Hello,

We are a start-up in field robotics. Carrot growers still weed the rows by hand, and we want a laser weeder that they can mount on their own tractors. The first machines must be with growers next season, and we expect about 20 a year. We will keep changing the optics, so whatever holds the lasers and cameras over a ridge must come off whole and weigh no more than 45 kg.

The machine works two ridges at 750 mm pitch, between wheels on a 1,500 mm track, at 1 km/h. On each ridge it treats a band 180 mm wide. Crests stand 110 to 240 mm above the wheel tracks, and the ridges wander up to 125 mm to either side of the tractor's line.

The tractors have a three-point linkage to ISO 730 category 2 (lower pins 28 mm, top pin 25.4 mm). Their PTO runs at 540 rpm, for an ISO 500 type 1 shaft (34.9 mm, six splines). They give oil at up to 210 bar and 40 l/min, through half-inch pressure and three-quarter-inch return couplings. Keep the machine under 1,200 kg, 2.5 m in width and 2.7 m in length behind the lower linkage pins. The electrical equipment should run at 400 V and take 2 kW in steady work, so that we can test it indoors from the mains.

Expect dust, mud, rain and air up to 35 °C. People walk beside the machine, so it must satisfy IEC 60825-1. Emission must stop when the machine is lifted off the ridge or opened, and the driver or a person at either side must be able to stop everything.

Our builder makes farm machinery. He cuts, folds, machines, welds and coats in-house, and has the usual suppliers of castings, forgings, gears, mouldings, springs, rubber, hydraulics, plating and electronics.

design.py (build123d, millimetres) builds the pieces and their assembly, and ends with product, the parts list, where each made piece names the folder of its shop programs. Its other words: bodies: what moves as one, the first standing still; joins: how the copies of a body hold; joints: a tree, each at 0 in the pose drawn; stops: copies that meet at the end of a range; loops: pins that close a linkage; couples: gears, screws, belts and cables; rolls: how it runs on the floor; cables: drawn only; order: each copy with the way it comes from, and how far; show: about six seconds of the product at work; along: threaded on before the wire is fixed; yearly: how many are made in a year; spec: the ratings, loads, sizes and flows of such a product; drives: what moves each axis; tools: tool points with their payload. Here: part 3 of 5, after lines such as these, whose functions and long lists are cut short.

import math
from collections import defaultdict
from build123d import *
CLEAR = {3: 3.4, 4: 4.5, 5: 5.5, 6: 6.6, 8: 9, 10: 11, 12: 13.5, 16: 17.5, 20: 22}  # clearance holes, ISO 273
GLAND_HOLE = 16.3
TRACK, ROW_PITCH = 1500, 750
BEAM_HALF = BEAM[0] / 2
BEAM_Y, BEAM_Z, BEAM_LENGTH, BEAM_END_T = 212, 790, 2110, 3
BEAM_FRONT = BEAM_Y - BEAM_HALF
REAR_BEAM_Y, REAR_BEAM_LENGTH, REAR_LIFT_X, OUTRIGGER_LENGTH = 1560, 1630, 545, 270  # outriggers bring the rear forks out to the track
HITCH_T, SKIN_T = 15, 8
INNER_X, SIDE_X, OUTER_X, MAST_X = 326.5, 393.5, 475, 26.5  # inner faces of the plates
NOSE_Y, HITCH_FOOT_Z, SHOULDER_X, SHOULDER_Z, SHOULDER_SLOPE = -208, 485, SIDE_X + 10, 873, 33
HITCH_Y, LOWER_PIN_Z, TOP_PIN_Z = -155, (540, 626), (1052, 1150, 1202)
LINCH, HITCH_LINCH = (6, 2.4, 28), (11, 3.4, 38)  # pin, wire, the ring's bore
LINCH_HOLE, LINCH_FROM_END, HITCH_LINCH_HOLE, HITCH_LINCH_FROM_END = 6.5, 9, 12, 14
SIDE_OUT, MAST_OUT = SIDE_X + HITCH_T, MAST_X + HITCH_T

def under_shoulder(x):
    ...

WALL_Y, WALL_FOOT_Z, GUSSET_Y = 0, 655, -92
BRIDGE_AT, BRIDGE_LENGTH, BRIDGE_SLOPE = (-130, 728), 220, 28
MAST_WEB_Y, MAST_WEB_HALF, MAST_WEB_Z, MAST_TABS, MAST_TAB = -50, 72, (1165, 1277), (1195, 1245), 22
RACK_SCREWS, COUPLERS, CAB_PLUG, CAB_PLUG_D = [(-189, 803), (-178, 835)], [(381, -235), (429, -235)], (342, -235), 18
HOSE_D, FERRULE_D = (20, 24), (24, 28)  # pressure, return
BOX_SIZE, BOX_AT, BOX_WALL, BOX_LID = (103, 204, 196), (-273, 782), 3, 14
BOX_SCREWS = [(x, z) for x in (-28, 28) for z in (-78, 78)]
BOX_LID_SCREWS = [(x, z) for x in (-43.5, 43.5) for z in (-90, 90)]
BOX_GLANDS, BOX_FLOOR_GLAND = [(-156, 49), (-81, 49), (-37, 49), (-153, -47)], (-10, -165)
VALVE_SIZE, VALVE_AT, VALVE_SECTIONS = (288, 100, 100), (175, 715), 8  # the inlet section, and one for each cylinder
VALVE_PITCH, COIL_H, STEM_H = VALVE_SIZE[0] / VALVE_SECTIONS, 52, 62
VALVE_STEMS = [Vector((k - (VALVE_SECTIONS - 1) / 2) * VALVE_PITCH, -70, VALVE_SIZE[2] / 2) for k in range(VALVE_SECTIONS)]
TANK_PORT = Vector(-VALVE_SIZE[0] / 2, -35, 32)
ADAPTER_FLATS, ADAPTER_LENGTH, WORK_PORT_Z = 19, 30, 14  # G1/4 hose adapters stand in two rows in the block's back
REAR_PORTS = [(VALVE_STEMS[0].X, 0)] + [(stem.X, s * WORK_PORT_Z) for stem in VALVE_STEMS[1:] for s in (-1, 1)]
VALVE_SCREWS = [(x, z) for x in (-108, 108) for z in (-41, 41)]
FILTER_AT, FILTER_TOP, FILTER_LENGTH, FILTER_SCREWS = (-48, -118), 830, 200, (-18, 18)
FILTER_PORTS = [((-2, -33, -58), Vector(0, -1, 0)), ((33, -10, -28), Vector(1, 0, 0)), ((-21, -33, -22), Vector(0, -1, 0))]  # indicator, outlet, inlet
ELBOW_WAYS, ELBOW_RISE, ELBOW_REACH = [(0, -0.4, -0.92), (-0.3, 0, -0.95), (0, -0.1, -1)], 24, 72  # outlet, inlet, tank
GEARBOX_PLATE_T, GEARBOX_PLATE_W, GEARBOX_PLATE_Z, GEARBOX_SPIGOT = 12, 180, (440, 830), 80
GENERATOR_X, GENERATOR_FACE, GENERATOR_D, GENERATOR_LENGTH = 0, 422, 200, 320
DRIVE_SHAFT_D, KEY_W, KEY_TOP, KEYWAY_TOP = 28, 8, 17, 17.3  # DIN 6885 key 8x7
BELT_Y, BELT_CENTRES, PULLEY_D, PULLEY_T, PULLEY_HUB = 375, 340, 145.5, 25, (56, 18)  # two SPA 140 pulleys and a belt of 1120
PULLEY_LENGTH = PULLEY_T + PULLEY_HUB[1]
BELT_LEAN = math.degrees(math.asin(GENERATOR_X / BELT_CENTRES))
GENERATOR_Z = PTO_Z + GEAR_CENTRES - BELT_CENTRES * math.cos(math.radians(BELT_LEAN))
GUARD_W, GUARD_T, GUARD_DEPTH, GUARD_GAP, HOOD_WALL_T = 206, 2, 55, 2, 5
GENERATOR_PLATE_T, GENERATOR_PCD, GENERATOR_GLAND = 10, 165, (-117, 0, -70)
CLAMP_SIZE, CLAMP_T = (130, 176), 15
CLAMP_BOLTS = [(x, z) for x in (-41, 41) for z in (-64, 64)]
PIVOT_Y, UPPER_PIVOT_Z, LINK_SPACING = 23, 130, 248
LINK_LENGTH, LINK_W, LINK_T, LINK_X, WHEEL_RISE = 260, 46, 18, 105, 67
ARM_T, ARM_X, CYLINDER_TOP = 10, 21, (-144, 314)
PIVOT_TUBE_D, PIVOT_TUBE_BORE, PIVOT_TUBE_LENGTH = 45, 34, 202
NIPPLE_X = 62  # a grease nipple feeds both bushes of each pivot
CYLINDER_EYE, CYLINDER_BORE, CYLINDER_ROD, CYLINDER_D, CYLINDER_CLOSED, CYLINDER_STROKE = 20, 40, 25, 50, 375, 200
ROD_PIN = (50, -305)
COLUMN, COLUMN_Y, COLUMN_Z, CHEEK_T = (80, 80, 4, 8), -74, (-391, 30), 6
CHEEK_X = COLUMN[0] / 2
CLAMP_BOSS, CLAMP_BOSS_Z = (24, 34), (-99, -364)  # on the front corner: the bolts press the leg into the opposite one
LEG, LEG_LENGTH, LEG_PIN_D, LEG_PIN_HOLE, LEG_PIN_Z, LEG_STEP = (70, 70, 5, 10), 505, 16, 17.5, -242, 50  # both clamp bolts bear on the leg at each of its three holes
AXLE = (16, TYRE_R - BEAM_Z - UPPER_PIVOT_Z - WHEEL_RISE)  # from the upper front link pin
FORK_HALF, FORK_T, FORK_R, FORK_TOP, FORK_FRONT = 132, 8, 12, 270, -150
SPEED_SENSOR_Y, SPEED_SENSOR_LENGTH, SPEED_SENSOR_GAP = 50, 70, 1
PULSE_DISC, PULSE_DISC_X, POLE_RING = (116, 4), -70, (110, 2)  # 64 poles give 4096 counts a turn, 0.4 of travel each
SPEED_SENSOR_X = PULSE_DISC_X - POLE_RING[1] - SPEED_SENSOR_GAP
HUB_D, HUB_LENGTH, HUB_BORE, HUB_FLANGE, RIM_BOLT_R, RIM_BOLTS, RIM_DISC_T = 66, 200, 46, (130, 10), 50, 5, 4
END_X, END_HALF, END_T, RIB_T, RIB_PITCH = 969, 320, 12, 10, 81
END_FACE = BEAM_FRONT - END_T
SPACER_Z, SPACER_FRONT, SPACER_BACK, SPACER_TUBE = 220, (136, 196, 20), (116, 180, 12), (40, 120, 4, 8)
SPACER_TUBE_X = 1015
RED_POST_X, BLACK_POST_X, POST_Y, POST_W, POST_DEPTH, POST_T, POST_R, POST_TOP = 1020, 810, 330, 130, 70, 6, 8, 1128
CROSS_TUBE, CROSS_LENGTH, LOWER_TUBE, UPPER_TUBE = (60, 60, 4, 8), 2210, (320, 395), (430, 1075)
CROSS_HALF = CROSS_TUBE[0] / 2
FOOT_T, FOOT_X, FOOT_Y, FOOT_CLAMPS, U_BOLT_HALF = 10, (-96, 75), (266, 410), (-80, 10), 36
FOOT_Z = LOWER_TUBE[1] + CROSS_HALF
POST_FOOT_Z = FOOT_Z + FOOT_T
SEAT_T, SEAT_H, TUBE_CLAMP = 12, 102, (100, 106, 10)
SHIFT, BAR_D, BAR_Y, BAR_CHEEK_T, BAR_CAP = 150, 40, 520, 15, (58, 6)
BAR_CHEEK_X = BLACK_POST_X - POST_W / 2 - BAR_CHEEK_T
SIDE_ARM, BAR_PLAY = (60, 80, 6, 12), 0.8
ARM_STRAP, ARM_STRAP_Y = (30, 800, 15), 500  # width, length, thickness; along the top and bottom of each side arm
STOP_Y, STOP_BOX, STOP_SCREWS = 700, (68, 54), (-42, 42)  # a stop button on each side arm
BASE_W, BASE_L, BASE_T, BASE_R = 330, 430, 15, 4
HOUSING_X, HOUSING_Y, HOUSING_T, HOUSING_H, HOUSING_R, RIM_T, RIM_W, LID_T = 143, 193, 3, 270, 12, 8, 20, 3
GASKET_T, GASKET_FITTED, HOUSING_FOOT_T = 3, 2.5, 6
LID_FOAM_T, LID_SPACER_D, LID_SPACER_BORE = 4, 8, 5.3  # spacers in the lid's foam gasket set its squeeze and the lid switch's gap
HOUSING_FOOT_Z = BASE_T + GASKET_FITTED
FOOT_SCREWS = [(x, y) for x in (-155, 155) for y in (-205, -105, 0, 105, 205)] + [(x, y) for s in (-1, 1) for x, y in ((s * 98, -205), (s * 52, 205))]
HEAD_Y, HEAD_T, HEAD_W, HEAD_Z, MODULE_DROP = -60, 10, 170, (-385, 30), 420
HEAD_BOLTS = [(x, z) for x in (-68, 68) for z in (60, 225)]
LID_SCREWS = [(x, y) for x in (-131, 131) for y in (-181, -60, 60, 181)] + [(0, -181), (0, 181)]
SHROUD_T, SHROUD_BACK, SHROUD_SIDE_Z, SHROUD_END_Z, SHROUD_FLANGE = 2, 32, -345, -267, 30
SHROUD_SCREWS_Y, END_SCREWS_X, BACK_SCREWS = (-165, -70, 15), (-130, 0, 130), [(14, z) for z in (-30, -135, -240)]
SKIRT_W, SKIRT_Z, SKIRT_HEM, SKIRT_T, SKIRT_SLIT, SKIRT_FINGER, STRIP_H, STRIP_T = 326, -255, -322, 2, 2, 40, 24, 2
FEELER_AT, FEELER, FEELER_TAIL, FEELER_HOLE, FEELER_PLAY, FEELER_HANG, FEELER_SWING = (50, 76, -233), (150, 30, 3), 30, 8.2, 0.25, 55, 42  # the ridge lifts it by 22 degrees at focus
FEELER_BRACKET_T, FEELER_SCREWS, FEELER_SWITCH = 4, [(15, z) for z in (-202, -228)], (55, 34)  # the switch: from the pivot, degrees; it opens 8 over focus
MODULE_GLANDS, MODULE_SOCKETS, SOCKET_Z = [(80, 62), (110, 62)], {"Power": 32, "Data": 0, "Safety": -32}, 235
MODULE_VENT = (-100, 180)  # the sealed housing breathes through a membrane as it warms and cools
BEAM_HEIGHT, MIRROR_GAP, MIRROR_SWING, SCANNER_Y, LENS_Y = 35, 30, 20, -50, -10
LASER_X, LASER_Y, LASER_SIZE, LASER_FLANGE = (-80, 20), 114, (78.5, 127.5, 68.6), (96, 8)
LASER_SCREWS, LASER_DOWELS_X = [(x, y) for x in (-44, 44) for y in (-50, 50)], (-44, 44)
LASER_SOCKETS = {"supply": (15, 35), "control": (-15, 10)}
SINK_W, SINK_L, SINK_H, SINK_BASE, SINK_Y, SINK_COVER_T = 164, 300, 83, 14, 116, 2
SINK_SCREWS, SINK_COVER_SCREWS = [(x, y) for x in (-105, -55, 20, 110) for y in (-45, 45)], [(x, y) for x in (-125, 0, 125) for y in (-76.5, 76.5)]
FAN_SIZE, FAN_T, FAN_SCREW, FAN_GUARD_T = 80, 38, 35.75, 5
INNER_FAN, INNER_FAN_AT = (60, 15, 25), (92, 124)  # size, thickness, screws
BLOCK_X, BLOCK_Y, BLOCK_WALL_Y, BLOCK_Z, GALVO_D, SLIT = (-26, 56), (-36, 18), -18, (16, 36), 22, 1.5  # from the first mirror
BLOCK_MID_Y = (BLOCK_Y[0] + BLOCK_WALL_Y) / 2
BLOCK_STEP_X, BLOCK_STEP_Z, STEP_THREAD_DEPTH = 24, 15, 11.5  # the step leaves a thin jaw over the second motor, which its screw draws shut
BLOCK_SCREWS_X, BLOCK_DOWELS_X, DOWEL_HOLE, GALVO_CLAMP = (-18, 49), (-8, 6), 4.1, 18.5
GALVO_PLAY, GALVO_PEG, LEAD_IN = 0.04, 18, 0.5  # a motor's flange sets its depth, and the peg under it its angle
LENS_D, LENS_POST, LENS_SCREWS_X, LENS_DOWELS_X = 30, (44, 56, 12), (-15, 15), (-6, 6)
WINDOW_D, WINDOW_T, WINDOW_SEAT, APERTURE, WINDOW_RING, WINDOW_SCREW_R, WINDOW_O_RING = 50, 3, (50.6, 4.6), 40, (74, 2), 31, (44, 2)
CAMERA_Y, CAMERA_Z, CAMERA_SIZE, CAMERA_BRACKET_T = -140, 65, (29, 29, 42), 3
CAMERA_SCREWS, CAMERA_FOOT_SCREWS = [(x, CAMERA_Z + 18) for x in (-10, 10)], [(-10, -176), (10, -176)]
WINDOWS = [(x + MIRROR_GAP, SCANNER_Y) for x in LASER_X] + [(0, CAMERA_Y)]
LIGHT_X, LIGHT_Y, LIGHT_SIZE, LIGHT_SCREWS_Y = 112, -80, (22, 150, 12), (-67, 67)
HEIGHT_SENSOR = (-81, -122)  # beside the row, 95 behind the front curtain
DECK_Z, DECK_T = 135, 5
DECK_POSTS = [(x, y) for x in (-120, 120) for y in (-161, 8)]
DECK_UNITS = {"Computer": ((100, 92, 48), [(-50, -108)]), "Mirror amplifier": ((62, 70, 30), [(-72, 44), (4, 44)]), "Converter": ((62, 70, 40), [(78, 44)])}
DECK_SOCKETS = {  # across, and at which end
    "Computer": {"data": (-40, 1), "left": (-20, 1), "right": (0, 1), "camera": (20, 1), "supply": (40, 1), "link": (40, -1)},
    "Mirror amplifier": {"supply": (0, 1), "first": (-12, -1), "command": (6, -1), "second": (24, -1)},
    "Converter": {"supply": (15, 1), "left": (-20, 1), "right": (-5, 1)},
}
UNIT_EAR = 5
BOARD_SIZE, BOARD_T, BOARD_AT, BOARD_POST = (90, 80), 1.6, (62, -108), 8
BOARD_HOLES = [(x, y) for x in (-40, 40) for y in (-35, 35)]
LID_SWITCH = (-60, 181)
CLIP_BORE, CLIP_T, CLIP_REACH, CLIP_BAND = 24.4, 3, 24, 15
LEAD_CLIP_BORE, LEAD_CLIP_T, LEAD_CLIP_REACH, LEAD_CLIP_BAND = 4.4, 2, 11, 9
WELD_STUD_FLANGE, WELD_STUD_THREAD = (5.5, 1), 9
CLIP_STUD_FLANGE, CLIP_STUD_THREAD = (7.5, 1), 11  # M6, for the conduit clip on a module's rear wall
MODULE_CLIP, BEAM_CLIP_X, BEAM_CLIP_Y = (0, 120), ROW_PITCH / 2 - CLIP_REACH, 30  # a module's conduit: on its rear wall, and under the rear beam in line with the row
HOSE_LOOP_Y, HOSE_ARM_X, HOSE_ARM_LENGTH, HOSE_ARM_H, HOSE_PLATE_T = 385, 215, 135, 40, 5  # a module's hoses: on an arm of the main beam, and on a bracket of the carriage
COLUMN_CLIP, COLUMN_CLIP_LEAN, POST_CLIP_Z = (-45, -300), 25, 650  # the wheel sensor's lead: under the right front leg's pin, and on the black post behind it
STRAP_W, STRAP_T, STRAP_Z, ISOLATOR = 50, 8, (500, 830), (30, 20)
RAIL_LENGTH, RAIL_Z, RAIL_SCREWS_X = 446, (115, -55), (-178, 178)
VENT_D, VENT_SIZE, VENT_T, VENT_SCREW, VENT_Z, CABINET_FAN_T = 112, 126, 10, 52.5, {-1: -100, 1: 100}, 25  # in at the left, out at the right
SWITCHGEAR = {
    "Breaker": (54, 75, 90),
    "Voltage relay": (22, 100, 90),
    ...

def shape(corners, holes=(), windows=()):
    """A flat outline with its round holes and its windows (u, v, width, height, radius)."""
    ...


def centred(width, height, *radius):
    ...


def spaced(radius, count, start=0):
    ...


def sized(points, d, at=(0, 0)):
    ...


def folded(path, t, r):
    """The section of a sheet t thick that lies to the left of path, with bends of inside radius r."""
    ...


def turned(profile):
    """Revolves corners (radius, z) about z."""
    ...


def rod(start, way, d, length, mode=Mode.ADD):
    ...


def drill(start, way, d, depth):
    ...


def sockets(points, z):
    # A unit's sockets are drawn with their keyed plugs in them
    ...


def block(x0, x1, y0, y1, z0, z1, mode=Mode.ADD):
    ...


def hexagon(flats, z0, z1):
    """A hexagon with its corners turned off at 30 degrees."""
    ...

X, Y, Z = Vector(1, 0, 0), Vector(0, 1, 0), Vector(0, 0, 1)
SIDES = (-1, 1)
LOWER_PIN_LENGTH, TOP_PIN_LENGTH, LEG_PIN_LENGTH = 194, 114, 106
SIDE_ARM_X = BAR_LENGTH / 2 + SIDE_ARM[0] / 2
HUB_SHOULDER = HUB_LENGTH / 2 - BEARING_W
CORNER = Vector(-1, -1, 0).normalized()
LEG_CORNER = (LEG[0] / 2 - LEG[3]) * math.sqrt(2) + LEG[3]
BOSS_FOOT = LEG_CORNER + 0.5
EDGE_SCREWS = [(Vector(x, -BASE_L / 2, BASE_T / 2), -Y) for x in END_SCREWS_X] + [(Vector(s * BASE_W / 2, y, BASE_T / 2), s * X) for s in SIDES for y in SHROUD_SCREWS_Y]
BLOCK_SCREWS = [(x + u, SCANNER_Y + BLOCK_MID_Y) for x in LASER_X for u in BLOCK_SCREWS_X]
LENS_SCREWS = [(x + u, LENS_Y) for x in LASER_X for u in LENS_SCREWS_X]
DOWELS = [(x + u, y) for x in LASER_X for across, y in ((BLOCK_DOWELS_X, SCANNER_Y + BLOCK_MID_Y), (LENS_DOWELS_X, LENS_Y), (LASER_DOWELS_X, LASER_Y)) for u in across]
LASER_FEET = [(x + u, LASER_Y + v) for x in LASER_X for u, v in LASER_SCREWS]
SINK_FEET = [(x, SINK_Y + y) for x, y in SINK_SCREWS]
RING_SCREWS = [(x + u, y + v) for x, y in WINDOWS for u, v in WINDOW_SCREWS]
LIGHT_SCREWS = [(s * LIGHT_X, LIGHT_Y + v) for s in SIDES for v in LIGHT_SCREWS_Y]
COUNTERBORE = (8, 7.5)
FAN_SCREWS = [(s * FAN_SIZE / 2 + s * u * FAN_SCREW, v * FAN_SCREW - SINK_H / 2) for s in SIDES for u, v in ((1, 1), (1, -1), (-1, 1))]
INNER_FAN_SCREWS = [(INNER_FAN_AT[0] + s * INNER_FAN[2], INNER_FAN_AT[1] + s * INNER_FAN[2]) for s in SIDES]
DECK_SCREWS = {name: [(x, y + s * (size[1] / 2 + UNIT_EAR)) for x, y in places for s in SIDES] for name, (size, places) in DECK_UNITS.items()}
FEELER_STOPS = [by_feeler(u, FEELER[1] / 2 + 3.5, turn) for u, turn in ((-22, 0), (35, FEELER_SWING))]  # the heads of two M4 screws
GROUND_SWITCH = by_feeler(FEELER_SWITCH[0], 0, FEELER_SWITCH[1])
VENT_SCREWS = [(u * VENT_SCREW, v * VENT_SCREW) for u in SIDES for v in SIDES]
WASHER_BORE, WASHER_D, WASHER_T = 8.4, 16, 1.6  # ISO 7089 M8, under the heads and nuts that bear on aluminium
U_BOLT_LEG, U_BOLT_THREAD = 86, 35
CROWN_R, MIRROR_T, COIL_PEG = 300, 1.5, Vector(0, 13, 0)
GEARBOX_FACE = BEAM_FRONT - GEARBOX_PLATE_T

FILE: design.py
def make_valve_block():
    """It stands out along -y from its mounting face; the inlet section is at the left."""
    width, depth, height = VALVE_SIZE
    plugs = ((32, 34, 22, (0, 4, 6)), (30, 20, 8, (1, 2, 3, 5, 7)), (0, 24, 5, (2, 4, 6)), (2, 12, 3, (1, 3, 5, 7)), (-32, 18, 4, (0, 1, 3, 5, 7)))  # height, size, length, sections
    with BuildPart() as part:
        block(-width / 2, width / 2, -depth, 0, -height / 2, height / 2)
        for z, d, length, sections in plugs:
            with Locations(*[Plane((VALVE_STEMS[k].X, -depth, z), z_dir=-Y) for k in sections]):
                Cylinder(d / 2, 2 * length)
                with Locations((0, 0, length)):
                    Hole(d / 6, 3)
        for x, z in REAR_PORTS:
            add(Plane((x, 0, z), x_dir=X, z_dir=Y) * hexagon(ADAPTER_FLATS, -2, 9))
            rod((x, 0, z), Y, 14, ADAPTER_LENGTH)
        drill(TANK_PORT, X, 16, 8)
        rod((-width / 2 + 6, -80, -28), (-0.6, 0, -0.8), 15, 45)
        with Locations((0, -40, -height / 2)), GridLocations(VALVE_PITCH, 1, VALVE_SECTIONS, 1):
            Cylinder(8.5, 48)
        with Locations(*VALVE_STEMS):
            Cylinder(8, STEM_H, align=(Align.CENTER, Align.CENTER, Align.MIN))
        for stem in VALVE_STEMS:
            drill(stem + COIL_PEG, -Z, 4.1, 5)
        for x, z in VALVE_SCREWS:
            drill((x, 0, z), -Y, 8, 16)
    return part.part


def make_valve_coil():
    with BuildPart() as part:
        turned([(8, 0), (17.5, 0), (17.5, COIL_H, 3), (8, COIL_H)])
        block(-13, 13, 14, 46, 16, 46)
        rod(COIL_PEG, -Z, 4, 4)
    return part.part


def make_filter():
    """It hangs from the top of its head."""
    with BuildPart() as part:
        extrude(shape(centred(66, 66, 10)), -75)
        turned([(0, -75), (29, -75), (29, -FILTER_LENGTH, 18), (0, -FILTER_LENGTH)])
        for y in FILTER_SCREWS:
            drill((-12, y, 0), -Z, 6, 14)
        for at, way in FILTER_PORTS:
            drill(at, -way, 16, 8)
    return part.part


def make_filter_gauge():
    with BuildPart() as part:
        turned([(0, -8), (8, -8), (8, 0), (16, 0), (16, 26, 6), (0, 26)])
    return part.part


def make_elbow():
    """Screwed in along -z; its ferrule points along x."""
    with BuildPart() as part:
        rod((0, 0, -8), Z, 16, 32)
        add(hexagon(22, 0, 10))
        with Locations((0, 0, ELBOW_RISE)):
            Sphere(11)
        rod((0, 0, ELBOW_RISE), X, 16, 30)
        rod((ELBOW_REACH, 0, ELBOW_RISE), -X, 24, 44)
    return part.part

def make_coupler():
    """ISO 7241-A half-inch plug on its hose's ferrule."""
    with BuildPart() as part:
        turned([(0, -35), (FERRULE_D[0] / 2, -35), (FERRULE_D[0] / 2, 0), (9, 0), (9, 10), (13, 10), (13, 30), (10.2, 32), (10.2, 56, 2), (0, 56)])
        add(hexagon(27, 0, 11))
    return part.part


def make_dust_cap():
    with BuildPart() as part:
        turned([(9.9, 33), (13, 33), (13, 58), (15, 58), (15, 62), (0, 62), (0, 56), (9.9, 56)])
        strap = folded([(13, 59), (30, 59), (30, 36), (12, 36)], 1.5, 7)
        extrude(Rot(0, 0, 55) * (Plane.XZ * strap), 3, both=True)
    return part.part


def make_return_coupler():
    """ISO 7241-A three-quarter-inch socket on a bent ferrule."""
    with BuildPart() as part:
        rod((0, 0, -35), Z, FERRULE_D[1], 45)
        add(hexagon(32, 0, 11))
        body = shape([(0, 0), (10, 0), (10, 18), (13, 18), (13, 34), (11, 34), (11, 40), (16, 42), (16, 76), (19, 78), (19, 100), (18, 101), (19, 102), (19, 124, 3), (13, 124), (13, 105), (0, 105)])
        lean = Pos(0, 0, 8) * Rot(0, 15, 0)
        revolve(lean * (Plane.XZ * body), Axis.Z.located(lean))
    return part.part


def make_cab_plug():
    """It hangs in the rack by its coupling ring."""
    r = CAB_PLUG_D / 2
    with BuildPart() as part:
        turned([(0, -32), (r - 3, -32), (r, -18), (r, 0), (12, 0), (12, 16, 2), (8, 16), (8, 6), (0, 6)])
    return part.part


def make_junction_box():
    """It stands out along -y from its back."""
    (width, depth, height), wall = BOX_SIZE, BOX_WALL
    with BuildPart() as part:
        extrude(Plane.XZ * shape(centred(width, height, 8)), depth - BOX_LID)
        extrude(Plane.XZ.offset(wall) * shape(centred(width - 2 * wall, height - 2 * wall, 5)), depth, mode=Mode.SUBTRACT)
        for x, z in BOX_LID_SCREWS:
            rod((x, 0, z), -Y, 13, depth - BOX_LID)
            drill((x, BOX_LID - depth, z), Y, 4, 14)
        for x, z in BOX_SCREWS:
            drill((x, 0, z), -Y, CLEAR[5], wall)
        for y, z in BOX_GLANDS:
            drill((width / 2, y, z), -X, GLAND_HOLE, wall)
        drill((*BOX_FLOOR_GLAND, -height / 2), Z, GLAND_HOLE, wall)
    return part.part


def make_junction_lid():
    (width, depth, height), wall = BOX_SIZE, BOX_WALL
    with BuildPart() as part:
        extrude(Plane.XZ.offset(depth - BOX_LID) * shape(centred(width, height, 8)), BOX_LID)
        fillet(part.edges().group_by(Axis.Y)[0], 5)
        extrude(Plane.XZ.offset(depth - BOX_LID) * shape(centred(width - 2 * wall, height - 2 * wall, 5), sized(BOX_LID_SCREWS, 13)), BOX_LID - wall, mode=Mode.SUBTRACT)
        for x, z in BOX_LID_SCREWS:
            drill((x, -depth, z), Y, CLEAR[4], BOX_LID)
            drill((x, -depth, z), Y, 8, 5)
    return part.part


def make_valve_controller():
    """It is held by the box's own screws, through its flange."""
    with BuildPart() as part:
        extrude(Plane.XZ * shape(centred(76, 176, 5), sized(BOX_SCREWS, CLEAR[5])), 3)
        block(-38, 20, -172, 0, -66, 66)
    return part.part


def make_barrel_sensor(d, length):
    with BuildPart() as part:
        turned([(0, 0), (d / 2, 0), (d / 2, length), (d / 2 - 1.5, length + 2), (d / 2 - 1.5, length + 8), (0, length + 8)])
    return part.part


def make_laser():
    """The beam leaves along -y."""
    (width, length, height), (flange, t) = LASER_SIZE, LASER_FLANGE
    with BuildPart() as part:
        extrude(shape(centred(flange, length, 3), sized(LASER_SCREWS, CLEAR[4]) + [(x, 0, DOWEL_HOLE) for x in LASER_DOWELS_X]), t)
        extrude(shape(centred(width, length, 5)), height)
        chamfer(part.edges().group_by(Axis.Z)[-1], 2)
        drill((0, -length / 2, BEAM_HEIGHT), Y, 12, 4)
        sockets(LASER_SOCKETS.values(), height)
    return part.part


def make_fan(size, t, screw, hole):
    with BuildPart() as part:
        corners = [(u * screw, v * screw, hole) for u in SIDES for v in SIDES]
        extrude(shape(centred(size, size, 4), corners + [(0, 0, size - 4)]), -t)
        rod((0, 0, -2), -Z, 0.4 * size, t - 2)
        with Locations((0, 0, -t / 2)), PolarLocations(size / 3, 7):
            Box(size / 3 - 2, size / 5, 1, rotation=(40, 0, 0))
    return part.part


def make_fan_guard():
    with BuildPart() as part:
        corners = [(u * FAN_SCREW, v * FAN_SCREW, CLEAR[4]) for u in SIDES for v in SIDES]
        extrude(shape(centred(FAN_SIZE, FAN_SIZE, 4), corners, [(0, 7 * k, 72 - 4 * abs(k), 5.5, 1) for k in range(-4, 5)]), FAN_GUARD_T)
    return part.part


def make_vent_grille():
    with BuildPart() as part:
        louvres = [(0, 11 * k, 90, 7, 2) for k in range(-4, 5)]
        extrude(shape(centred(VENT_SIZE, VENT_SIZE, 6), sized(VENT_SCREWS, CLEAR[4]), louvres), VENT_T)
    return part.part


def make_galvo_stator():
    """z runs from the middle of the mirror toward the angle detector."""
    r, seat, peg = (GALVO_D - GALVO_PLAY) / 2, BLOCK_Z[1], spaced(GALVO_PEG, 1, 45)[0]
    with BuildPart() as part:
        turned([(2, 14), (r - 1, 14), (r, 15), (r, seat), (14, seat), (14, 70), (0, 70), (0, 57), (2, 57), (2, 52), (5, 52), (5, 20), (2, 20)])
        with BuildSketch(Plane.XY.offset(seat)), Locations(Rot(0, 0, 45) * Pos(GALVO_PEG - 3, 0)):
            SlotCenterToCenter(6, 9)
        extrude(amount=3)
        rod((*peg, seat), -Z, 4, 4)
        sockets([(0, 0)], 70)
    return part.part


def make_galvo_rotor():
    with BuildPart() as part:
        turned([(0, 9), (3, 9), (3, 13), (1.96, 13), (1.96, 20.05), (4.8, 20.05), (4.8, 51.95), (1.96, 51.95), (1.96, 56), (0, 56)])
        block(-3, 3, -MIRROR_T, 0, 9, 11, Mode.SUBTRACT)
    return part.part


def make_mirror():
    """Its face lies on the motor's axis."""
    with BuildPart() as part:
        extrude(Plane.XZ * shape([(-4, -12), (4, -12), (8, -6), (8, 6), (4, 11), (-4, 11), (-8, 6), (-8, -6)]), MIRROR_T)
    return part.part


def make_lens():
    """Its collar stops on the post."""
    r = LENS_D / 2 - 0.02
    with BuildPart() as part:
        turned([(0, 4), (12, 5), (12, 0), (r + 2, 0), (r + 2, 3), (r, 3), (r, 17.5), (r - 0.5, 18), (12, 18), (12, 8), (0, 8)])
    return part.part


def make_window():
    with BuildPart() as part:
        Cylinder(WINDOW_D / 2, WINDOW_T, align=(Align.CENTER, Align.CENTER, Align.MIN))
    return part.part


def make_o_ring():
    with BuildPart() as part:
        Torus(sum(WINDOW_O_RING) / 2, WINDOW_O_RING[1] / 2)
    return part.part


def make_camera():
    """With its C-mount lens, looking down from z = 0."""
    width, depth, height = CAMERA_SIZE
    with BuildPart() as part:
        extrude(shape(centred(width, depth, 2)), height)
        turned([(0, 0), (12.7, 0), (12.7, -5), (14, -5), (14, -40), (11, -40), (11, -37), (0, -36)])
        sockets([(0, 0)], height)
        for x, z in CAMERA_SCREWS:
            drill((x, -depth / 2, z - CAMERA_Z), Y, 3, 6)
    return part.part


def make_light_bar():
    width, length, height = LIGHT_SIZE
    with BuildPart() as part:
        extrude(shape(centred(width, length, 2), [(0, y, CLEAR[5]) for y in LIGHT_SCREWS_Y]), -4)
        extrude(shape(centred(width, length - 32, 2)), -height)
        for k in range(-2, 3):
            rod((0, 22 * k, -height), -Z, 14, 2)
    return part.part


def make_deck_unit(name):
    width, length, height = DECK_UNITS[name][0]
    with BuildPart() as part:
        extrude(shape(centred(width, length + 4 * UNIT_EAR, 3), [(0, s * (length / 2 + UNIT_EAR), CLEAR[3]) for s in SIDES]), 3)
        extrude(shape(centred(width, length, 3)), height)
        with Locations((0, 0, height)), GridLocations(9, 1, int(width // 9) - 1, 1):
            Box(5, length - 24, height / 2, mode=Mode.SUBTRACT)
        sockets([(u, end * (length / 2 - 6)) for u, end in DECK_SOCKETS[name].values()], height)
    return part.part


def make_isolator():
    d, height = ISOLATOR
    with BuildPart() as part:
        rod((0, 0, 0), Z, d, height)
        drill((0, 0, 0), Z, 8, 9)
        drill((0, 0, height), -Z, 8, 9)
    return part.part


def make_rail():
    """EN 60715 top hat, 35 x 7.5, lying along x on y = 0."""
    with BuildPart() as part:
        hat = [(0, -13.5), (6.5, -13.5), (6.5, -17.5), (7.5, -17.5), (7.5, -12.5), (1, -12.5)]
        extrude(Plane.YZ * shape(hat + [(y, -z) for y, z in hat[::-1]]), RAIL_LENGTH / 2, both=True)
        for x in RAIL_SCREWS_X:
            drill((x, 0, 0), Y, CLEAR[5], 1)
    return part.part


def make_switchgear(name):
    """Its foot clips round the edges of the rail."""
    width, depth, height = SWITCHGEAR[name]
    with BuildPart() as part:
        block(-width / 2, width / 2, 4, depth - 15, -height / 2, height / 2)
        block(-width / 2, width / 2, depth - 15, depth, -22, 22)
        block(-width / 2, width / 2, 4, 6.5, -17, 17, Mode.SUBTRACT)
        block(-width / 2, width / 2, 6.5, 7.5, -17.5, 17.5, Mode.SUBTRACT)
    return part.part


def make_panel_device(head_d, head_h):
    """For a 22 mm panel hole."""
    with BuildPart() as part:
        turned([(0, -42), (11, -42), (11, 0), (14.5, 0), (14.5, 8), (10, 8), (10, 12), (head_d / 2, 12), (head_d / 2, head_h, 5), (0, head_h)])
    return part.part


def make_stop_station():
    """It has a cable gland at each side."""
    size, height = STOP_BOX
    with BuildPart() as part:
        extrude(shape(centred(size + 32, 24, 6), [(u, 0, CLEAR[5]) for u in STOP_SCREWS]), 5)
        extrude(shape(centred(size, size, 6)), height)
        turned([(0, height), (11, height), (11, height + 14), (20, height + 14), (20, height + 30, 6), (0, height + 30)])
        for s in SIDES:
            rod((0, s * size / 2, height / 2), s * Y, 18, 16)
    return part.part


def make_panel_nut():
    with BuildPart() as part:
        add(hexagon(28, 0, 6))
        Hole(11)
    return part.part


# ---------------------------------------------------------------- Places, joints and the order of assembly

PLACES, BODIES = defaultdict(list), defaultdict(list, frame=[])
JOINS, JOINTS, LOOPS, STOPS, COUPLES, DRIVES, TOOLS, WHEELS, GROUPS, CABLES = ([] for _ in range(10))


class Bench:
    """A sub-assembly: it places its pieces in a frame of its own, and keeps the steps in which they go in."""

    def __init__(self, name, frame=Location(), body="frame"):
        self.name, self.frame, self.body, self.steps = name, frame, body, []

    def point(self, *at):
        return [round(v, 4) for v in (self.frame * Pos(*at)).position]

    def way(self, way):
        return [round(v, 6) for v in (self.frame * Pos(Vector(way).normalized())).position - self.frame.position]

    def place(self, piece, place, body=None):
        PLACES[piece].append(self.frame * place)
        copy = f"{piece}-{len(PLACES[piece])}"
        BODIES[body or self.body].append(copy)
        return copy

    def step(self, copies, way=None, travel=None, **more):
        """way: the side that they come from, or a list of moves from their place outward."""
        if isinstance(way, list):
            more["path"] = [[round(v * Vector(move).length, 4) for v in self.way(move)] for move in way]
        elif way is not None:
            more.update({"from": self.way(way), "travel": travel})
        self.steps.append({"put": copies, **more})

    def put(self, piece, places, way=None, travel=40, body=None, **joins):
        """One copy, or a list of them, coming from the side way; weld=..., press=... name what each is joined to."""
        copies = [self.place(piece, place, body) for place in (places if isinstance(places, list) else [places])]
        self.step(copies, way, travel)
        for kind, others in joins.items():
            JOINS.extend([copy, other, kind] for copy in copies for other in ([others] if isinstance(others, str) else others))
        return copies if isinstance(places, list) else copies[0]

    def screw(self, piece, points, way, travel=40, body=None, aside=()):
        """Screws, nuts or glands that bear at points, with their heads toward way; aside: the moves that lead on from there."""
        return self.put(piece, [aim(point, way) for point in points], [way * travel, *aside] if aside else way, travel, body)

    def take(self, other, way=None, travel=100):
        GROUPS.append({"group": other.name, "steps": other.steps})
        self.step(["@" + other.name], way, travel)

    def joint(self, name, kind, on, moves, at, axis, **more):
        JOINTS.append({"name": name, "type": kind, "on": on, "moves": moves, "at": self.point(*at), "axis": self.way(axis), **more})


def aim(point, way, x_dir=None):
    return Plane(point, x_dir=x_dir, z_dir=way).location


def lengthwise(s, x, t):
    """For a plate with a (y, z) outline that fills x to x + t on side s."""
    return Plane.YZ.offset(x if s > 0 else -x - t).location


def crosswise(y, t, s=1, x=0, z=0):
    """For a plate with an (x, z) outline that fills y to y + t; s = -1 turns it round for the other side."""
    return aim((s * x, y + t * (s > 0), z), -s * Y, s * X)


def along_x(x, y, z, s=1):
    return aim((x, y, z), s * X, s * Y)


def locked_pin(bench, piece, head, way, d, hole, length, lug):
    """A headed pin that comes from the side way and lies loose in its lug, and its linch pin."""
    linch, (_, _, bore), from_end = ("Linch", LINCH, LINCH_FROM_END) if piece == "Leg pin" else ("Hitch linch", HITCH_LINCH, HITCH_LINCH_FROM_END)
    head = Vector(head) - Z * (hole - d) / 2
    pin = bench.put(piece, aim(head, way, Z), way, length + 10, rests=lug)
    eye = head - way * (length - from_end) + Z * (bore - d) / 2
    clip = [bench.place(f"{linch} {part}", aim(eye, way, Z)) for part in ("pin", "ring")]
    bench.step(clip, Z, 50)
    JOINS.append([clip[1], pin, "snap"])


def clamp_bolts(bench, x, y, z, way, behind_cylinder=True, under_heads=CLAMP_T):
    """Four bolts and nuts that draw two plates onto the beam at (y, z), at 80 N m."""
    reach = BEAM_HALF + CLAMP_T
    bench.screw("Flange bolt M16x160", [Vector(x + u, y, z + v) + way * (BEAM_HALF + under_heads) for u, v in CLAMP_BOLTS], way, 170)
    for s in SIDES:
        aside = [X * s * 25, Z * 450] if behind_cylinder else ()
        bench.screw("Lock nut M16", [Vector(x + u, y, z + v) - way * reach for u, v in CLAMP_BOLTS if u * s > 0], -way, 30, aside=aside)


def u_bolts(bench, places):
    y, z = LOWER_TUBE
    bench.put("U-bolt", [Pos(x, y, z - CROSS_HALF) for x in places], -Z, U_BOLT_LEG + 10)
    bench.screw("Lock nut M10", [(x, y + s * U_BOLT_HALF, POST_FOOT_Z) for x in places for s in SIDES], Z, 22)


def pivot_tubes(bench, y, heights, cheeks):
    for z, held_by, outward in zip(heights, cheeks, (1, -1)):
        tube = bench.put("Pivot tube", aim((-PIVOT_TUBE_LENGTH / 2, y, z), X, outward * Y), X, PIVOT_TUBE_LENGTH, weld=held_by)
        yield tube, y, z, outward


def pivot_bushes(bench, tubes):
    for tube, y, z, outward in list(tubes):
        for s in SIDES:
            bench.put("Pivot bush", along_x(s * PIVOT_TUBE_LENGTH / 2, y, z, s), s * X, press=tube)
        bench.screw("Grease nipple", [(NIPPLE_X, y, z + outward * PIVOT_TUBE_D / 2)], outward * Z, 20)


def conduit_clip(bench, seat, way, x_dir, wall):
    bench.put("Conduit clip", aim(seat, way, x_dir), way)
    bolted(bench, "Bolt M6x16", "Lock nut M6", [seat + way * CLIP_T], way, CLIP_T + wall)


COLUMN_CLIP_SEAT = aim((CHEEK_X + CHEEK_T + WELD_STUD_FLANGE[1], *COLUMN_CLIP), X, Y.rotate(Axis.X, COLUMN_CLIP_LEAN))
POST_CLIP_SEAT = aim((BLACK_POST_X, POST_Y - WELD_STUD_FLANGE[1], POST_CLIP_Z), -Y, -X)


def lead_clip(bench, seat, way):
    bench.put("Lead clip", seat, way, 20)
    bench.screw("Lock nut M4", [seat.position + way * LEAD_CLIP_T], way, 20)


def swung(frame, rise):
    """The frame of the column or head, at its upper link pin, when that stands rise over the bracket's."""
    return frame * Pos(0, PIVOT_Y - math.sqrt(LINK_LENGTH**2 - rise**2), UPPER_PIVOT_Z + rise)


def lift(name, frame, carrier, rise, head):
    """Bracket, cylinder and links of one parallelogram, on the body carrier, with the column or module head."""
    unit, bracket = Bench(f"{name} unit", frame, carrier), Bench(f"{name} bracket", frame, carrier)
    heights = (UPPER_PIVOT_Z, UPPER_PIVOT_Z - LINK_SPACING)
    saddle = bracket.put("Clamp plate", crosswise(-BEAM_HALF - CLAMP_T, CLAMP_T))
    arms = bracket.put("Cylinder arm", [lengthwise(s, ARM_X, ARM_T) for s in SIDES], Z, 60, weld=saddle)
    cheeks = bracket.put("Lower cheek", [lengthwise(s, ARM_X, ARM_T) for s in SIDES], -Z, 60, weld=saddle)
    pivot_bushes(bracket, pivot_tubes(bracket, PIVOT_Y, heights, (arms, cheeks)))
    unit.take(bracket)

    reach = swung(Location(), rise).position - Vector(0, PIVOT_Y, UPPER_PIVOT_Z)
    top, eye = Vector(0, *CYLINDER_TOP), swung(Location(), rise).position + Vector(0, *ROD_PIN)
    barrel = unit.place("Lift barrel", aim(top, top - eye, -X if name == "right module" else X), f"{name} barrel")  # both modules' ports lie inboard
    piston = unit.place("Lift rod", aim(eye, top - eye, X), f"{name} rod")
    unit.step([barrel, piston], -Y, 200)

    def cylinder_pin_at(piece, at, half, body):
        unit.put(piece, aim(at - X * half, -X), -X, 2 * half + 10, body)
        unit.screw("Flange bolt M12x20", [at + X * half], X, 30, body)

    cylinder_pin_at("Barrel pin", top, ARM_X + ARM_T, carrier)
    unit.take(head, -Y, 200)
    cylinder_pin_at("Rod pin", eye, CHEEK_X + CHEEK_T, head.body)
    for level, z in zip(("upper", "lower"), heights):
        body, pivot = f"{name} {level} links", Vector(0, PIVOT_Y, z)
        unit.put("Link pin", [aim(p, X) for p in (pivot, pivot + reach)], X, 2 * LINK_X + 30, body)
        for s in SIDES:
            unit.put("Link", aim(pivot + reach / 2 + X * s * LINK_X, s * X, reach), s * X, 25, body)
            unit.screw("Flange bolt M12x20", [p + X * s * (LINK_X + LINK_T) for p in (pivot, pivot + reach)], s * X, 30, body)
        unit.joint(f"{name} {level} pivot", "hinge", carrier, body, pivot, X)

    extended = (top - eye).length - CYLINDER_CLOSED
    stroke = [round(-extended, 2), round(CYLINDER_STROKE - extended, 2)]
    upper_pin = Vector(0, PIVOT_Y, UPPER_PIVOT_Z) + reach
    unit.joint(f"{name} head pivot", "hinge", f"{name} upper links", head.body, upper_pin, X)
    unit.joint(f"{name} barrel pivot", "hinge", carrier, f"{name} barrel", top, X)
    unit.joint(f"{name} height", "slide", f"{name} barrel", f"{name} rod", top, eye - top, range=stroke)
    LOOPS.append({"between": [f"{name} lower links", head.body], "at": unit.point(upper_pin - Z * LINK_SPACING), "axis": unit.way(X)})
    LOOPS.append({"between": [f"{name} rod", head.body], "at": unit.point(eye), "axis": unit.way(X)})
    STOPS.extend({"joint": f"{name} height", "at": end, "between": [piston, barrel]} for end in stroke)
    # A cylinder's "brake" is its pair of pilot check valves
    DRIVES.append({"joint": f"{name} height", "by": [barrel, piston], "rated": 10000, "peak": 12000, "speed": 20 if rise else 50, "brake": True})
    return unit


def wheel_leg(name, frame, out=0):
    """out: how far a rear fork stands beside its leg."""
    body, wheel_body, leg_y = f"{name} leg", f"{name} wheel", COLUMN_Y - AXLE[0]
    at_axle = frame * Pos(0, COLUMN_Y, AXLE[1]) * Rot(0, 0, 180 if out else 0) * Pos(out, -leg_y, 0)
    column, fork, wheel = Bench(f"{name} column", frame, body), Bench(f"{name} fork", at_axle, body), Bench(f"{name} hub", at_axle, wheel_body)
    tube = column.put("Column", Pos(0, COLUMN_Y, 0))
    cheeks = [column.put("Column cheek", lengthwise(s, CHEEK_X, CHEEK_T), s * X, weld=tube) for s in SIDES]
    on_corner = lambda reach: [Vector(0, COLUMN_Y, z) + CORNER * reach for z in CLAMP_BOSS_Z]
    column.put("Clamp boss", [aim(point, CORNER) for point in on_corner(BOSS_FOOT)], CORNER, weld=tube)
    if name == "right front":
        column.put("Weld stud", COLUMN_CLIP_SEAT, X, weld=cheeks[1])
    pivot_bushes(column, pivot_tubes(column, 0, (0, -LINK_SPACING), (cheeks, cheeks)))

    axis = aim((0, 0, 0), X, -Z)
    hub = wheel.put("Hub", axis)
    wheel.put("Hub flange", axis, X, HUB_LENGTH, weld=hub)
    if name == "right front":
        disc = wheel.put("Pulse disc", axis * Pos(0, 0, PULSE_DISC_X), -X, weld=hub)
        wheel.put("Pole ring", axis * Pos(0, 0, PULSE_DISC_X - POLE_RING[1]), -X, glue=disc)
    inner = []
    for s in SIDES:
        seat = along_x(s * HUB_SHOULDER, 0, 0, s)
        rings = [wheel.place("Bearing outer ring", seat), wheel.place("Bearing inner ring", seat, body)]
        wheel.step(rings, s * X, 100)
        JOINS.append([rings[0], hub, "press"])
        inner.append(rings[1])
        if s < 0:
            axle = wheel.put("Axle", axis, X, 2 * FORK_HALF, body)
    JOINS.extend([ring, axle, "press"] for ring in inner)
    tyre = wheel.place("Tyre", axis)
    wheel.step([wheel.place("Rim", axis), tyre], X, 260)
    wheel.screw("Flange bolt M10x16", [(axis * Rot(0, 0, 360 * k / RIM_BOLTS) * Pos(RIM_BOLT_R, 0, HUB_FLANGE[1] + RIM_DISC_T)).position for k in range(RIM_BOLTS)], X)
    for s in SIDES:
        wheel.put("Axle sleeve", along_x(s * HUB_LENGTH / 2, 0, 0, s), s * X, 70, body)

    yoke = [fork.put("Left fork half", Location())]
    yoke.append(fork.put("Right fork half", Location(), X, weld=yoke))
    fork.put("Fork arch", crosswise(FORK_FRONT - FORK_T, FORK_T), -Y, weld=yoke)
    if out:
        s = math.copysign(1, out)
        root = along_x(s * LEG[0] / 2 - out, leg_y, FORK_TOP + LEG[1] / 2, s)
        outrigger = fork.put("Outrigger", root, Z, weld=yoke)
        leg = fork.put("Leg", Pos(-out, leg_y, FORK_TOP), -s * X, weld=outrigger)
        fork.put("Leg cap", root * Pos(0, 0, OUTRIGGER_LENGTH), s * X, press=outrigger)
    else:
        leg = fork.put("Leg", Pos(0, leg_y, FORK_TOP), Z, weld=yoke)
        for s, half in zip(SIDES, yoke):
            fork.put("Fork gusset", crosswise(leg_y - 24, FORK_T, s, z=FORK_TOP), s * X, weld=[half, leg])
    fork.put("Leg cap", Pos(-out, leg_y, FORK_TOP + LEG_LENGTH), Z, press=leg)
    fork.take(wheel, -Z, 400)
    for s in SIDES:
        fork.screw("Flange bolt M12x30", [(s * FORK_HALF, 0, 0)], s * X)
    if name == "right front":
        fork.put("Speed sensor", aim((SPEED_SENSOR_X, SPEED_SENSOR_Y, 0), -X), -X, 80)
        fork.screw("Sensor nut", [(-FORK_HALF, SPEED_SENSOR_Y, 0)], -X, 30)
    fork.joint(f"{name} roll", "hinge", body, wheel_body, (0, 0, 0), X)
    WHEELS.append([f"{name} roll", tyre])

    column.take(fork, -Z, LEG_LENGTH)
    locked_pin(column, "Leg pin", (-CHEEK_X - CHEEK_T, COLUMN_Y, LEG_PIN_Z), -X, LEG_PIN_D, LEG_PIN_HOLE, LEG_PIN_LENGTH, leg)
    column.screw("Thin nut M16", on_corner(BOSS_FOOT + CLAMP_BOSS[1]), CORNER)
    column.screw("Bolt M16x50", on_corner(LEG_CORNER + 50), CORNER, 60)
    if name == "right front":
        lead_clip(column, COLUMN_CLIP_SEAT, X)
    return column


def glands(bench, points, way, wall, aside=()):
    bench.screw("Gland", points, way)
    bench.screw("Gland nut", [Vector(point) - way * wall for point in points], -way, 12, aside=aside)


def scanner(name, frame, body):
    """Two galvanometers in their block; the frame lies at the first mirror."""
    bench = Bench(name, frame, body)
    holder = bench.put("Scanner block", Location())
    mirrors = (("first", Vector(), Z, X - Y), ("second", X * MIRROR_GAP, -Y, Z - X))
    for which, at, way, edge in mirrors:
        joint = f"{name} {which} mirror"
        motor = Bench(f"{joint} motor", frame, body)
        pair = [motor.place("Galvo stator", aim(at, way, edge)), motor.place("Galvo rotor", aim(at, way, edge), joint)]
        motor.step(pair)
        motor.put("Mirror", aim(at, way, edge), -way, 8, joint, glue=pair[1])
        bench.take(motor, way, 60)
        JOINS.append([pair[0], holder, "clamp"])
        bench.joint(joint, "hinge", body, joint, at, way, range=[-MIRROR_SWING, MIRROR_SWING])
        DRIVES.append({"joint": joint, "by": pair, "rated": 0.02, "peak": 0.08, "speed": 3000})
    bench.screw("Cap screw M4x25", [(-GALVO_CLAMP, BLOCK_Y[1], sum(BLOCK_Z) / 2)], Y)
    bench.screw("Cap screw M4x25", [(MIRROR_GAP + GALVO_CLAMP, BLOCK_MID_Y, BLOCK_STEP_Z)], Z)
    return bench


def cooler(name, frame, body):
    bench, intake = Bench(f"{name} cooler", frame, body), SINK_L / 2 + FAN_T
    bench.put("Heat sink", Location())
    bench.put("Sink cover", Pos(0, 0, -SINK_H - SINK_COVER_T), -Z)
    bench.screw("Cap screw M3x8", [(x, y, -SINK_H - SINK_COVER_T) for x, y in SINK_COVER_SCREWS], -Z)
    for piece in ("Fan", "Fan guard"):
        for s in SIDES:
            bench.put(piece, along_x(intake, s * FAN_SIZE / 2, -SINK_H / 2), X)
    bench.screw("Cap screw M4x50", [(intake + FAN_GUARD_T, y, z) for y, z in FAN_SCREWS], X, 60)
    return bench


def optics(name, frame, body):
    base = Bench(f"{name} optics", frame, body)
    level = lambda points, z: [(x, y, z) for x, y in points]
    plate = base.put("Baseplate", Location())
    base.put("Dowel", [Pos(x, y, BASE_T - 6) for x, y in DOWELS], Z, press=plate)
    for which, x in zip(("left", "right"), LASER_X):
        base.take(scanner(f"{name} {which} scanner", frame * Pos(x, SCANNER_Y, BASE_T + BEAM_HEIGHT), body), Z)
        post = Bench(f"{name} {which} lens", frame * Pos(x, LENS_Y, BASE_T), body)
        post.put("Lens post", crosswise(-LENS_POST[2] / 2, LENS_POST[2]))
        post.put("Lens", aim((0, 9, BEAM_HEIGHT), -Y), Y)
        post.screw("Set screw M4x6", [(0, 0, BEAM_HEIGHT + LENS_D / 2 + 5.98)], Z)
        base.take(post, Z)
    # Screws, dowels, leads and the sensor that pass through plate or housing are set in sealant, which isn't drawn
    base.screw("Cap screw M4x16", level(BLOCK_SCREWS + LENS_SCREWS, COUNTERBORE[1]), -Z)
    squeezed = (WINDOW_T + WINDOW_SEAT[1]) / 2
    base.put("Window seal", [Pos(x, y, squeezed) for x, y in WINDOWS], -Z)
    base.put("Window", [Pos(x, y, 0) for x, y in WINDOWS], -Z)
    base.put("Field stop", [Pos(x, y, -WINDOW_RING[1]) for x, y in WINDOWS[:-1]], -Z)
    base.put("Window ring", Pos(*WINDOWS[-1], -WINDOW_RING[1]), -Z)
    base.screw("Cap screw M3x8", level(RING_SCREWS, -WINDOW_RING[1]), -Z)

    camera = Bench(f"{name} camera", frame, body)
    camera.put("Camera bracket", Location())
    camera.put("Camera", Pos(0, CAMERA_Y, CAMERA_Z), Y)
    camera.screw("Cap screw M3x8", [(x, CAMERA_Y - CAMERA_SIZE[1] / 2 - CAMERA_BRACKET_T, z) for x, z in CAMERA_SCREWS], -Y)
    base.take(camera, Z)
    base.screw("Button screw M5x10", level(CAMERA_FOOT_SCREWS, BASE_T + CAMERA_BRACKET_T), Z)
    base.put("Height sensor", Pos(*HEIGHT_SENSOR, -10), Z, 80)
    base.screw("Height sensor nut", [(*HEIGHT_SENSOR, BASE_T)], Z, 60)
    base.put("Light bar", [Pos(s * LIGHT_X, LIGHT_Y, 0) for s in SIDES], -Z)
    base.screw("Button screw M5x12", level(LIGHT_SCREWS, -4), -Z)

    base.take(cooler(name, frame * Pos(0, SINK_Y, 0), body), -Z)
    base.screw("Cap screw M4x16", level(SINK_FEET, BASE_T - COUNTERBORE[1]), Z)
    base.put("Laser", [Pos(x, LASER_Y, BASE_T) for x in LASER_X], Z, 80)
    base.screw("Cap screw M4x16", level(LASER_FEET, BASE_T + LASER_FLANGE[1]), Z, 90)

    top = DECK_Z + DECK_T
    base.screw("Deck post", level(DECK_POSTS, BASE_T), Z)
    base.put("Deck", Pos(0, 0, DECK_Z), Z)
    base.screw("Button screw M5x12", level(DECK_POSTS, top), Z)
    for unit, (size, places) in DECK_UNITS.items():
        base.put(unit, [Pos(x, y, top) for x, y in places], Z, 60)
        base.screw("Cap screw M3x8", level(DECK_SCREWS[unit], top + 3), Z, 60)
    corners = [(x, y) for x, y, d in sized(BOARD_HOLES, 3, BOARD_AT)]
    base.screw("Board post", level(corners, top), Z)
    base.put("Module board", Pos(*BOARD_AT, top + BOARD_POST), Z)
    base.screw("Cap screw M3x6", level(corners, top + BOARD_POST + BOARD_T), Z)
    base.put("Inner fan", Pos(*INNER_FAN_AT, top + INNER_FAN[1]), Z)
    base.screw("Cap screw M3x20", level(INNER_FAN_SCREWS, top + INNER_FAN[1]), Z)
    TOOLS.append({"on": plate, "at": base.point(0, SCANNER_Y, 0), "payload_kg": 20})
    return base


def bolted(bench, screw, nut, heads, way, grip):
    bench.screw(screw, heads, way, 30)
    bench.screw(nut, [Vector(head) - way * grip for head in heads], -way, 20)


def hang_skirts(bench, y, way):
    at, across = Vector(0, y, SKIRT_Z), Z.cross(way)
    bench.put("Skirt", aim(at, way, across), way)
    bench.put("Skirt", aim(at + way * 2 * SKIRT_T, -way, -across), way)
    bench.put("Skirt strip", aim(at + way * 2 * SKIRT_T, way, across), way)
    pack = 2 * SKIRT_T + STRIP_T
    bolted(bench, "Button screw M5x16", "Lock nut M5", [at + across * u + way * pack for u in END_SCREWS_X], way, pack + SHROUD_T)


def ground_feeler(name, frame):
    """The lasers have power only while the ridge holds the feeler up before its switch."""
    bench, body = Bench(f"{name} ground switch", frame, name), f"{name} feeler"
    pivot, t = Vector(FEELER_AT), FEELER_BRACKET_T
    bench.put("Feeler bracket", Location())
    stops = bench.screw("Cap screw M4x16", [(pivot.X, y, z) for y, z in FEELER_STOPS], X)
    bench.screw("Lock nut M4", [(pivot.X - t, y, z) for y, z in FEELER_STOPS], -X, 20)
    bench.put("Ground switch", aim((pivot.X - 0.5, *GROUND_SWITCH), -X), -X, 60)
    bench.screw("Sensor nut", [(pivot.X - t, *GROUND_SWITCH)], -X, 60)
    feeler = bench.put("Feeler", aim(pivot + X * FEELER_PLAY, X, Y.rotate(Axis.X, -FEELER_HANG)), X, body=body)
    bolted(bench, "Shoulder screw", "Lock nut M6", [pivot], X, t)
    bench.joint(body, "hinge", name, body, pivot, X, range=[0, FEELER_SWING], holds_by="load")
    STOPS.extend({"joint": body, "at": turn, "between": [feeler, stop]} for turn, stop in zip((0, FEELER_SWING), stops))
    return bench

def shroud(name, frame):
    bench = Bench(f"{name} shroud", frame, name)
    bench.put("Shroud", Location())
    bench.put("Shroud back", Location(), Y)
    for s in SIDES:
        bolted(bench, "Button screw M5x12", "Lock nut M5", [(s * (BASE_W / 2 + SHROUD_T), y, z) for y, z in BACK_SCREWS], s * X, 2 * SHROUD_T)
    hang_skirts(bench, -BASE_L / 2 - SHROUD_T, -Y)
    hang_skirts(bench, SHROUD_BACK, Y)
    bench.take(ground_feeler(name, frame), Y)
    bolted(bench, "Button screw M5x16", "Lock nut M5", [(x, SHROUD_BACK + FEELER_BRACKET_T, z) for x, z in FEELER_SCREWS], Y, FEELER_BRACKET_T + SHROUD_T)
    return bench


def module_frame(head_frame):
    return head_frame * Pos(0, HEAD_Y - HEAD_T - HOUSING_Y, -MODULE_DROP) * Rot(0, 0, 180)


def laser_module(name, frame):
    head = Bench(f"{name} head", frame, name)
    plate = head.put("Head plate", crosswise(HEAD_Y - HEAD_T, HEAD_T))
    cheeks = head.put("Head cheek", [lengthwise(s, CHEEK_X, CHEEK_T) for s in SIDES], Y, weld=plate)
    pivot_bushes(head, pivot_tubes(head, 0, (0, -LINK_SPACING), (cheeks, cheeks)))

    module, housing = Bench(f"{name} case", module_frame(frame), name), Bench(f"{name} housing", module_frame(frame), name)
    front = housing.put("Housing front", Location())
    rear = housing.put("Housing rear", Location(), Y, weld=front)
    housing.put("Housing rim", Pos(0, 0, HOUSING_H), Z, weld=[front, rear])
    housing.put("Housing foot", Pos(0, 0, HOUSING_FOOT_Z), -Z, weld=[front, rear])
    clip_seat = Vector(MODULE_CLIP[0] + CLIP_REACH, HOUSING_Y + CLIP_STUD_FLANGE[1], MODULE_CLIP[1])
    housing.put("Clip stud", aim(clip_seat, Y, X), Y, weld=rear)
    housing.take(head, -Y)
    housing.screw("Bolt M8x25", [(x, -HOUSING_Y - HEAD_T, z) for x, z in HEAD_BOLTS], -Y, 30)
    housing.screw("Washer M8", [(x, HOUSING_T - HOUSING_Y, z) for x, z in HEAD_BOLTS], Y, 20)
    housing.screw("Lock nut M8", [(x, HOUSING_T + WASHER_T - HOUSING_Y, z) for x, z in HEAD_BOLTS], Y, 20)
    glands(housing, [(x, HOUSING_Y, z) for x, z in MODULE_GLANDS], Y, HOUSING_T)
    for kind, x in MODULE_SOCKETS.items():
        bolted(housing, f"{kind} socket", "Gland nut", [(x, HOUSING_Y, SOCKET_Z)], Y, HOUSING_T)
        housing.put(f"{kind} plug", aim((x, HOUSING_Y, SOCKET_Z), Y, -Z), Y, 20)
    bolted(housing, "Vent plug", "Gland nut", [(MODULE_VENT[0], HOUSING_Y, MODULE_VENT[1])], Y, HOUSING_T)
    housing.put("Conduit clip", aim(clip_seat, Y, X), Y)
    housing.screw("Lock nut M6", [clip_seat + Y * CLIP_T], Y, 20)
    lid_z = HOUSING_H + RIM_T + GASKET_FITTED
    housing.put("Lid switch", aim((*LID_SWITCH, lid_z - 0.5), -Z), Z, 60)
    housing.screw("Lid switch nut", [(*LID_SWITCH, HOUSING_H)], -Z)

    module.take(optics(name, module.frame, name))
    module.take(shroud(name, module.frame), -Z, 100)
    for point, way in EDGE_SCREWS:
        module.screw("Button screw M5x12", [point + way * SHROUD_T], way)
    module.put("Base gasket", Pos(0, 0, BASE_T + (GASKET_FITTED - GASKET_T) / 2), Z, 200)
    module.take(housing, Z, 200)
    module.screw("Button screw M5x16", [(x, y, HOUSING_FOOT_Z + HOUSING_FOOT_T) for x, y in FOOT_SCREWS], Z, 440)
    module.put("Lid gasket", Pos(0, 0, lid_z - (GASKET_FITTED + LID_FOAM_T) / 2), Z)
    module.put("Lid spacer", [Pos(x, y, lid_z - GASKET_FITTED) for x, y in LID_SCREWS], Z)
    module.put("Lid", Pos(0, 0, lid_z), Z)
    module.screw("Sealing screw", [(x, y, lid_z + LID_T) for x, y in LID_SCREWS], Z)
    return module


def headstock():
    bench = Bench("headstock")
    beam = bench.put("Main beam", along_x(0, BEAM_Y, BEAM_Z))
    bench.put("Gearbox plate", crosswise(GEARBOX_FACE, GEARBOX_PLATE_T), -Y, weld=beam)
    sides = {s: bench.put("Side plate", lengthwise(s, SIDE_X, HITCH_T), s * X, BEAM_LENGTH / 2 - SIDE_X + 10, weld=beam) for s in SIDES}
    wall = bench.put("Back wall", crosswise(WALL_Y, SKIN_T), Z, 300, weld=list(sides.values()))
    cheeks = {s: bench.put("Mast cheek", lengthwise(s, MAST_X, HITCH_T), -Y, weld=wall) for s in SIDES}
    bench.put("Mast web", crosswise(MAST_WEB_Y, SKIN_T), Y, 80, weld=list(cheeks.values()))
    slope, rise = math.radians(SHOULDER_SLOPE), math.radians(BRIDGE_SLOPE)
    for s in SIDES:
        ring = lambda piece, x, heights, way, plate: bench.put(piece, [aim((s * x, HITCH_Y, z), way) for z in heights], way, 20, weld=plate)
        ring("Lower ring", SIDE_OUT, LOWER_PIN_Z, s * X, sides[s])
        inner = bench.put("Inner hitch plate", lengthwise(s, INNER_X, HITCH_T), -Y, 220, weld=wall)
        ring("Lower ring", INNER_X, LOWER_PIN_Z, -s * X, inner)
        gusset = bench.put("Shoulder gusset", crosswise(GUSSET_Y, SKIN_T, s), -Y, 150, weld=[inner, cheeks[s]])
        down, up = Vector(s * math.cos(slope), 0, -math.sin(slope)), Vector(s * math.sin(slope), 0, math.cos(slope))
        ridge = Vector(s * MAST_OUT, 0, under_shoulder(MAST_OUT)) + up * SKIN_T * (s < 0)
        outer = bench.put("Outer hitch plate", lengthwise(s, OUTER_X, HITCH_T), s * X, weld=beam)
        ring("Lower ring", OUTER_X + HITCH_T, LOWER_PIN_Z, s * X, outer)
        bench.put("Hitch bridge", aim((SIDE_OUT if s > 0 else -OUTER_X, *BRIDGE_AT), (0, -math.sin(rise), math.cos(rise)), X), Z, 200, weld=[sides[s], outer])
        bench.put("Shoulder", aim(ridge, s * up, down), up, 60, weld=[cheeks[s], sides[s], wall, gusset])
        ring("Top ring", MAST_OUT, TOP_PIN_Z, s * X, cheeks[s])
        bench.put("Beam end", aim((s * BEAM_LENGTH / 2, BEAM_Y, BEAM_Z), s * X, s * Y), s * X, weld=beam)
        bench.put("Hose arm", Pos(0, 0, BEAM_Z) * lengthwise(s, HOSE_ARM_X - HOSE_PLATE_T, HOSE_PLATE_T), Y, weld=beam)
    return bench


def end_plate(s):
    bench = Bench(f"end plate {s:+}")
    web = bench.put("End web", crosswise(END_FACE, END_T, s, END_X, BEAM_Z))
    rib = lambda k: Pos(0, 0, BEAM_Z) * lengthwise(s, END_X + k * RIB_PITCH - RIB_T / 2, RIB_T)
    bench.put("End rib", [rib(-1), rib(0)], -Y, weld=web)
    bench.put("Outer rib", rib(1), s * X, weld=web)
    return bench


def post(piece, s, x, inward):
    """A channel with its foot and the upper tube's seat; the foot's long end points inward or outward."""
    colour = "" if piece == "Red post" else "Black "
    named = lambda name: (colour + name).capitalize()
    bench = Bench(f"{piece.lower()} {s:+}")
    on_tube = aim((s * x, 0, FOOT_Z), Z, X) if s * inward > 0 else aim((s * x, 0, POST_FOOT_Z), -Z, -X)
    channel = bench.put(piece, Pos(s * x, POST_Y, POST_FOOT_Z))
    foot = bench.put(named("post foot"), on_tube, -Z, weld=channel)
    bench.put(named("post seat"), crosswise(POST_Y + POST_DEPTH - SEAT_T, SEAT_T, 1, s * x, UPPER_TUBE[1]), Y, weld=channel)
    if colour:
        cheek = bench.put("Bar cheek", lengthwise(s, BAR_CHEEK_X, BAR_CHEEK_T), -s * X, weld=channel)
        arm = bench.put("Side arm", aim((s * SIDE_ARM_X, POST_Y + POST_DEPTH, BEAM_Z), Y, s * X), s * X, 100, weld=cheek)
        bench.put("Arm plate", crosswise(REAR_BEAM_Y - BEAM_HALF - CLAMP_T, CLAMP_T, s, TRACK / 2, BEAM_Z), Y, weld=arm)
        for v in SIDES:
            bench.put("Arm strap", aim((s * SIDE_ARM_X, ARM_STRAP_Y, BEAM_Z + v * SIDE_ARM[1] / 2), v * Z, v * X), v * Z, weld=arm)
        if s > 0:
            bench.put("Weld stud", POST_CLIP_SEAT, -Y, weld=channel)
            lead_clip(bench, POST_CLIP_SEAT, -Y)
    return bench, foot, [s * (x + inward * u) for u in FOOT_CLAMPS]


def spacer(s, z):
    bench = Bench(f"spacer {s:+} at {z}")
    front = bench.put("Spacer front", crosswise(BEAM_FRONT, SPACER_FRONT[2], 1, s * END_X, z) * Rot(0, 0, 0 if z > BEAM_Z else 180))
    tube = bench.put("Spacer tube", aim((s * SPACER_TUBE_X, BEAM_FRONT + SPACER_FRONT[2], z), Y, X), Y, weld=front)
    bench.put("Spacer back", crosswise(POST_Y - SPACER_BACK[2], SPACER_BACK[2], s, RED_POST_X, z), Y, weld=tube)
    return bench


BELT_FRAME = Plane((GENERATOR_X, GENERATOR_FACE, GENERATOR_Z), z_dir=-Y, x_dir=X).location * Rot(0, 0, BELT_LEAN)  # z forward, y up the belt
HOOD_FRONT = GENERATOR_PLATE_T + GUARD_DEPTH


def pulley(bench, v, way, body):
    """It is driven by its key."""
    at = Pos(0, v, GENERATOR_FACE - BELT_Y) * Rot(180, 0, 0)
    wheel = bench.put("Pulley", at, way, 55, body)
    bench.screw("Set screw M6x10", [(at * Pos(KEY_TOP + 10, 0, PULLEY_LENGTH / 2)).position], X, 20, body)
    return wheel
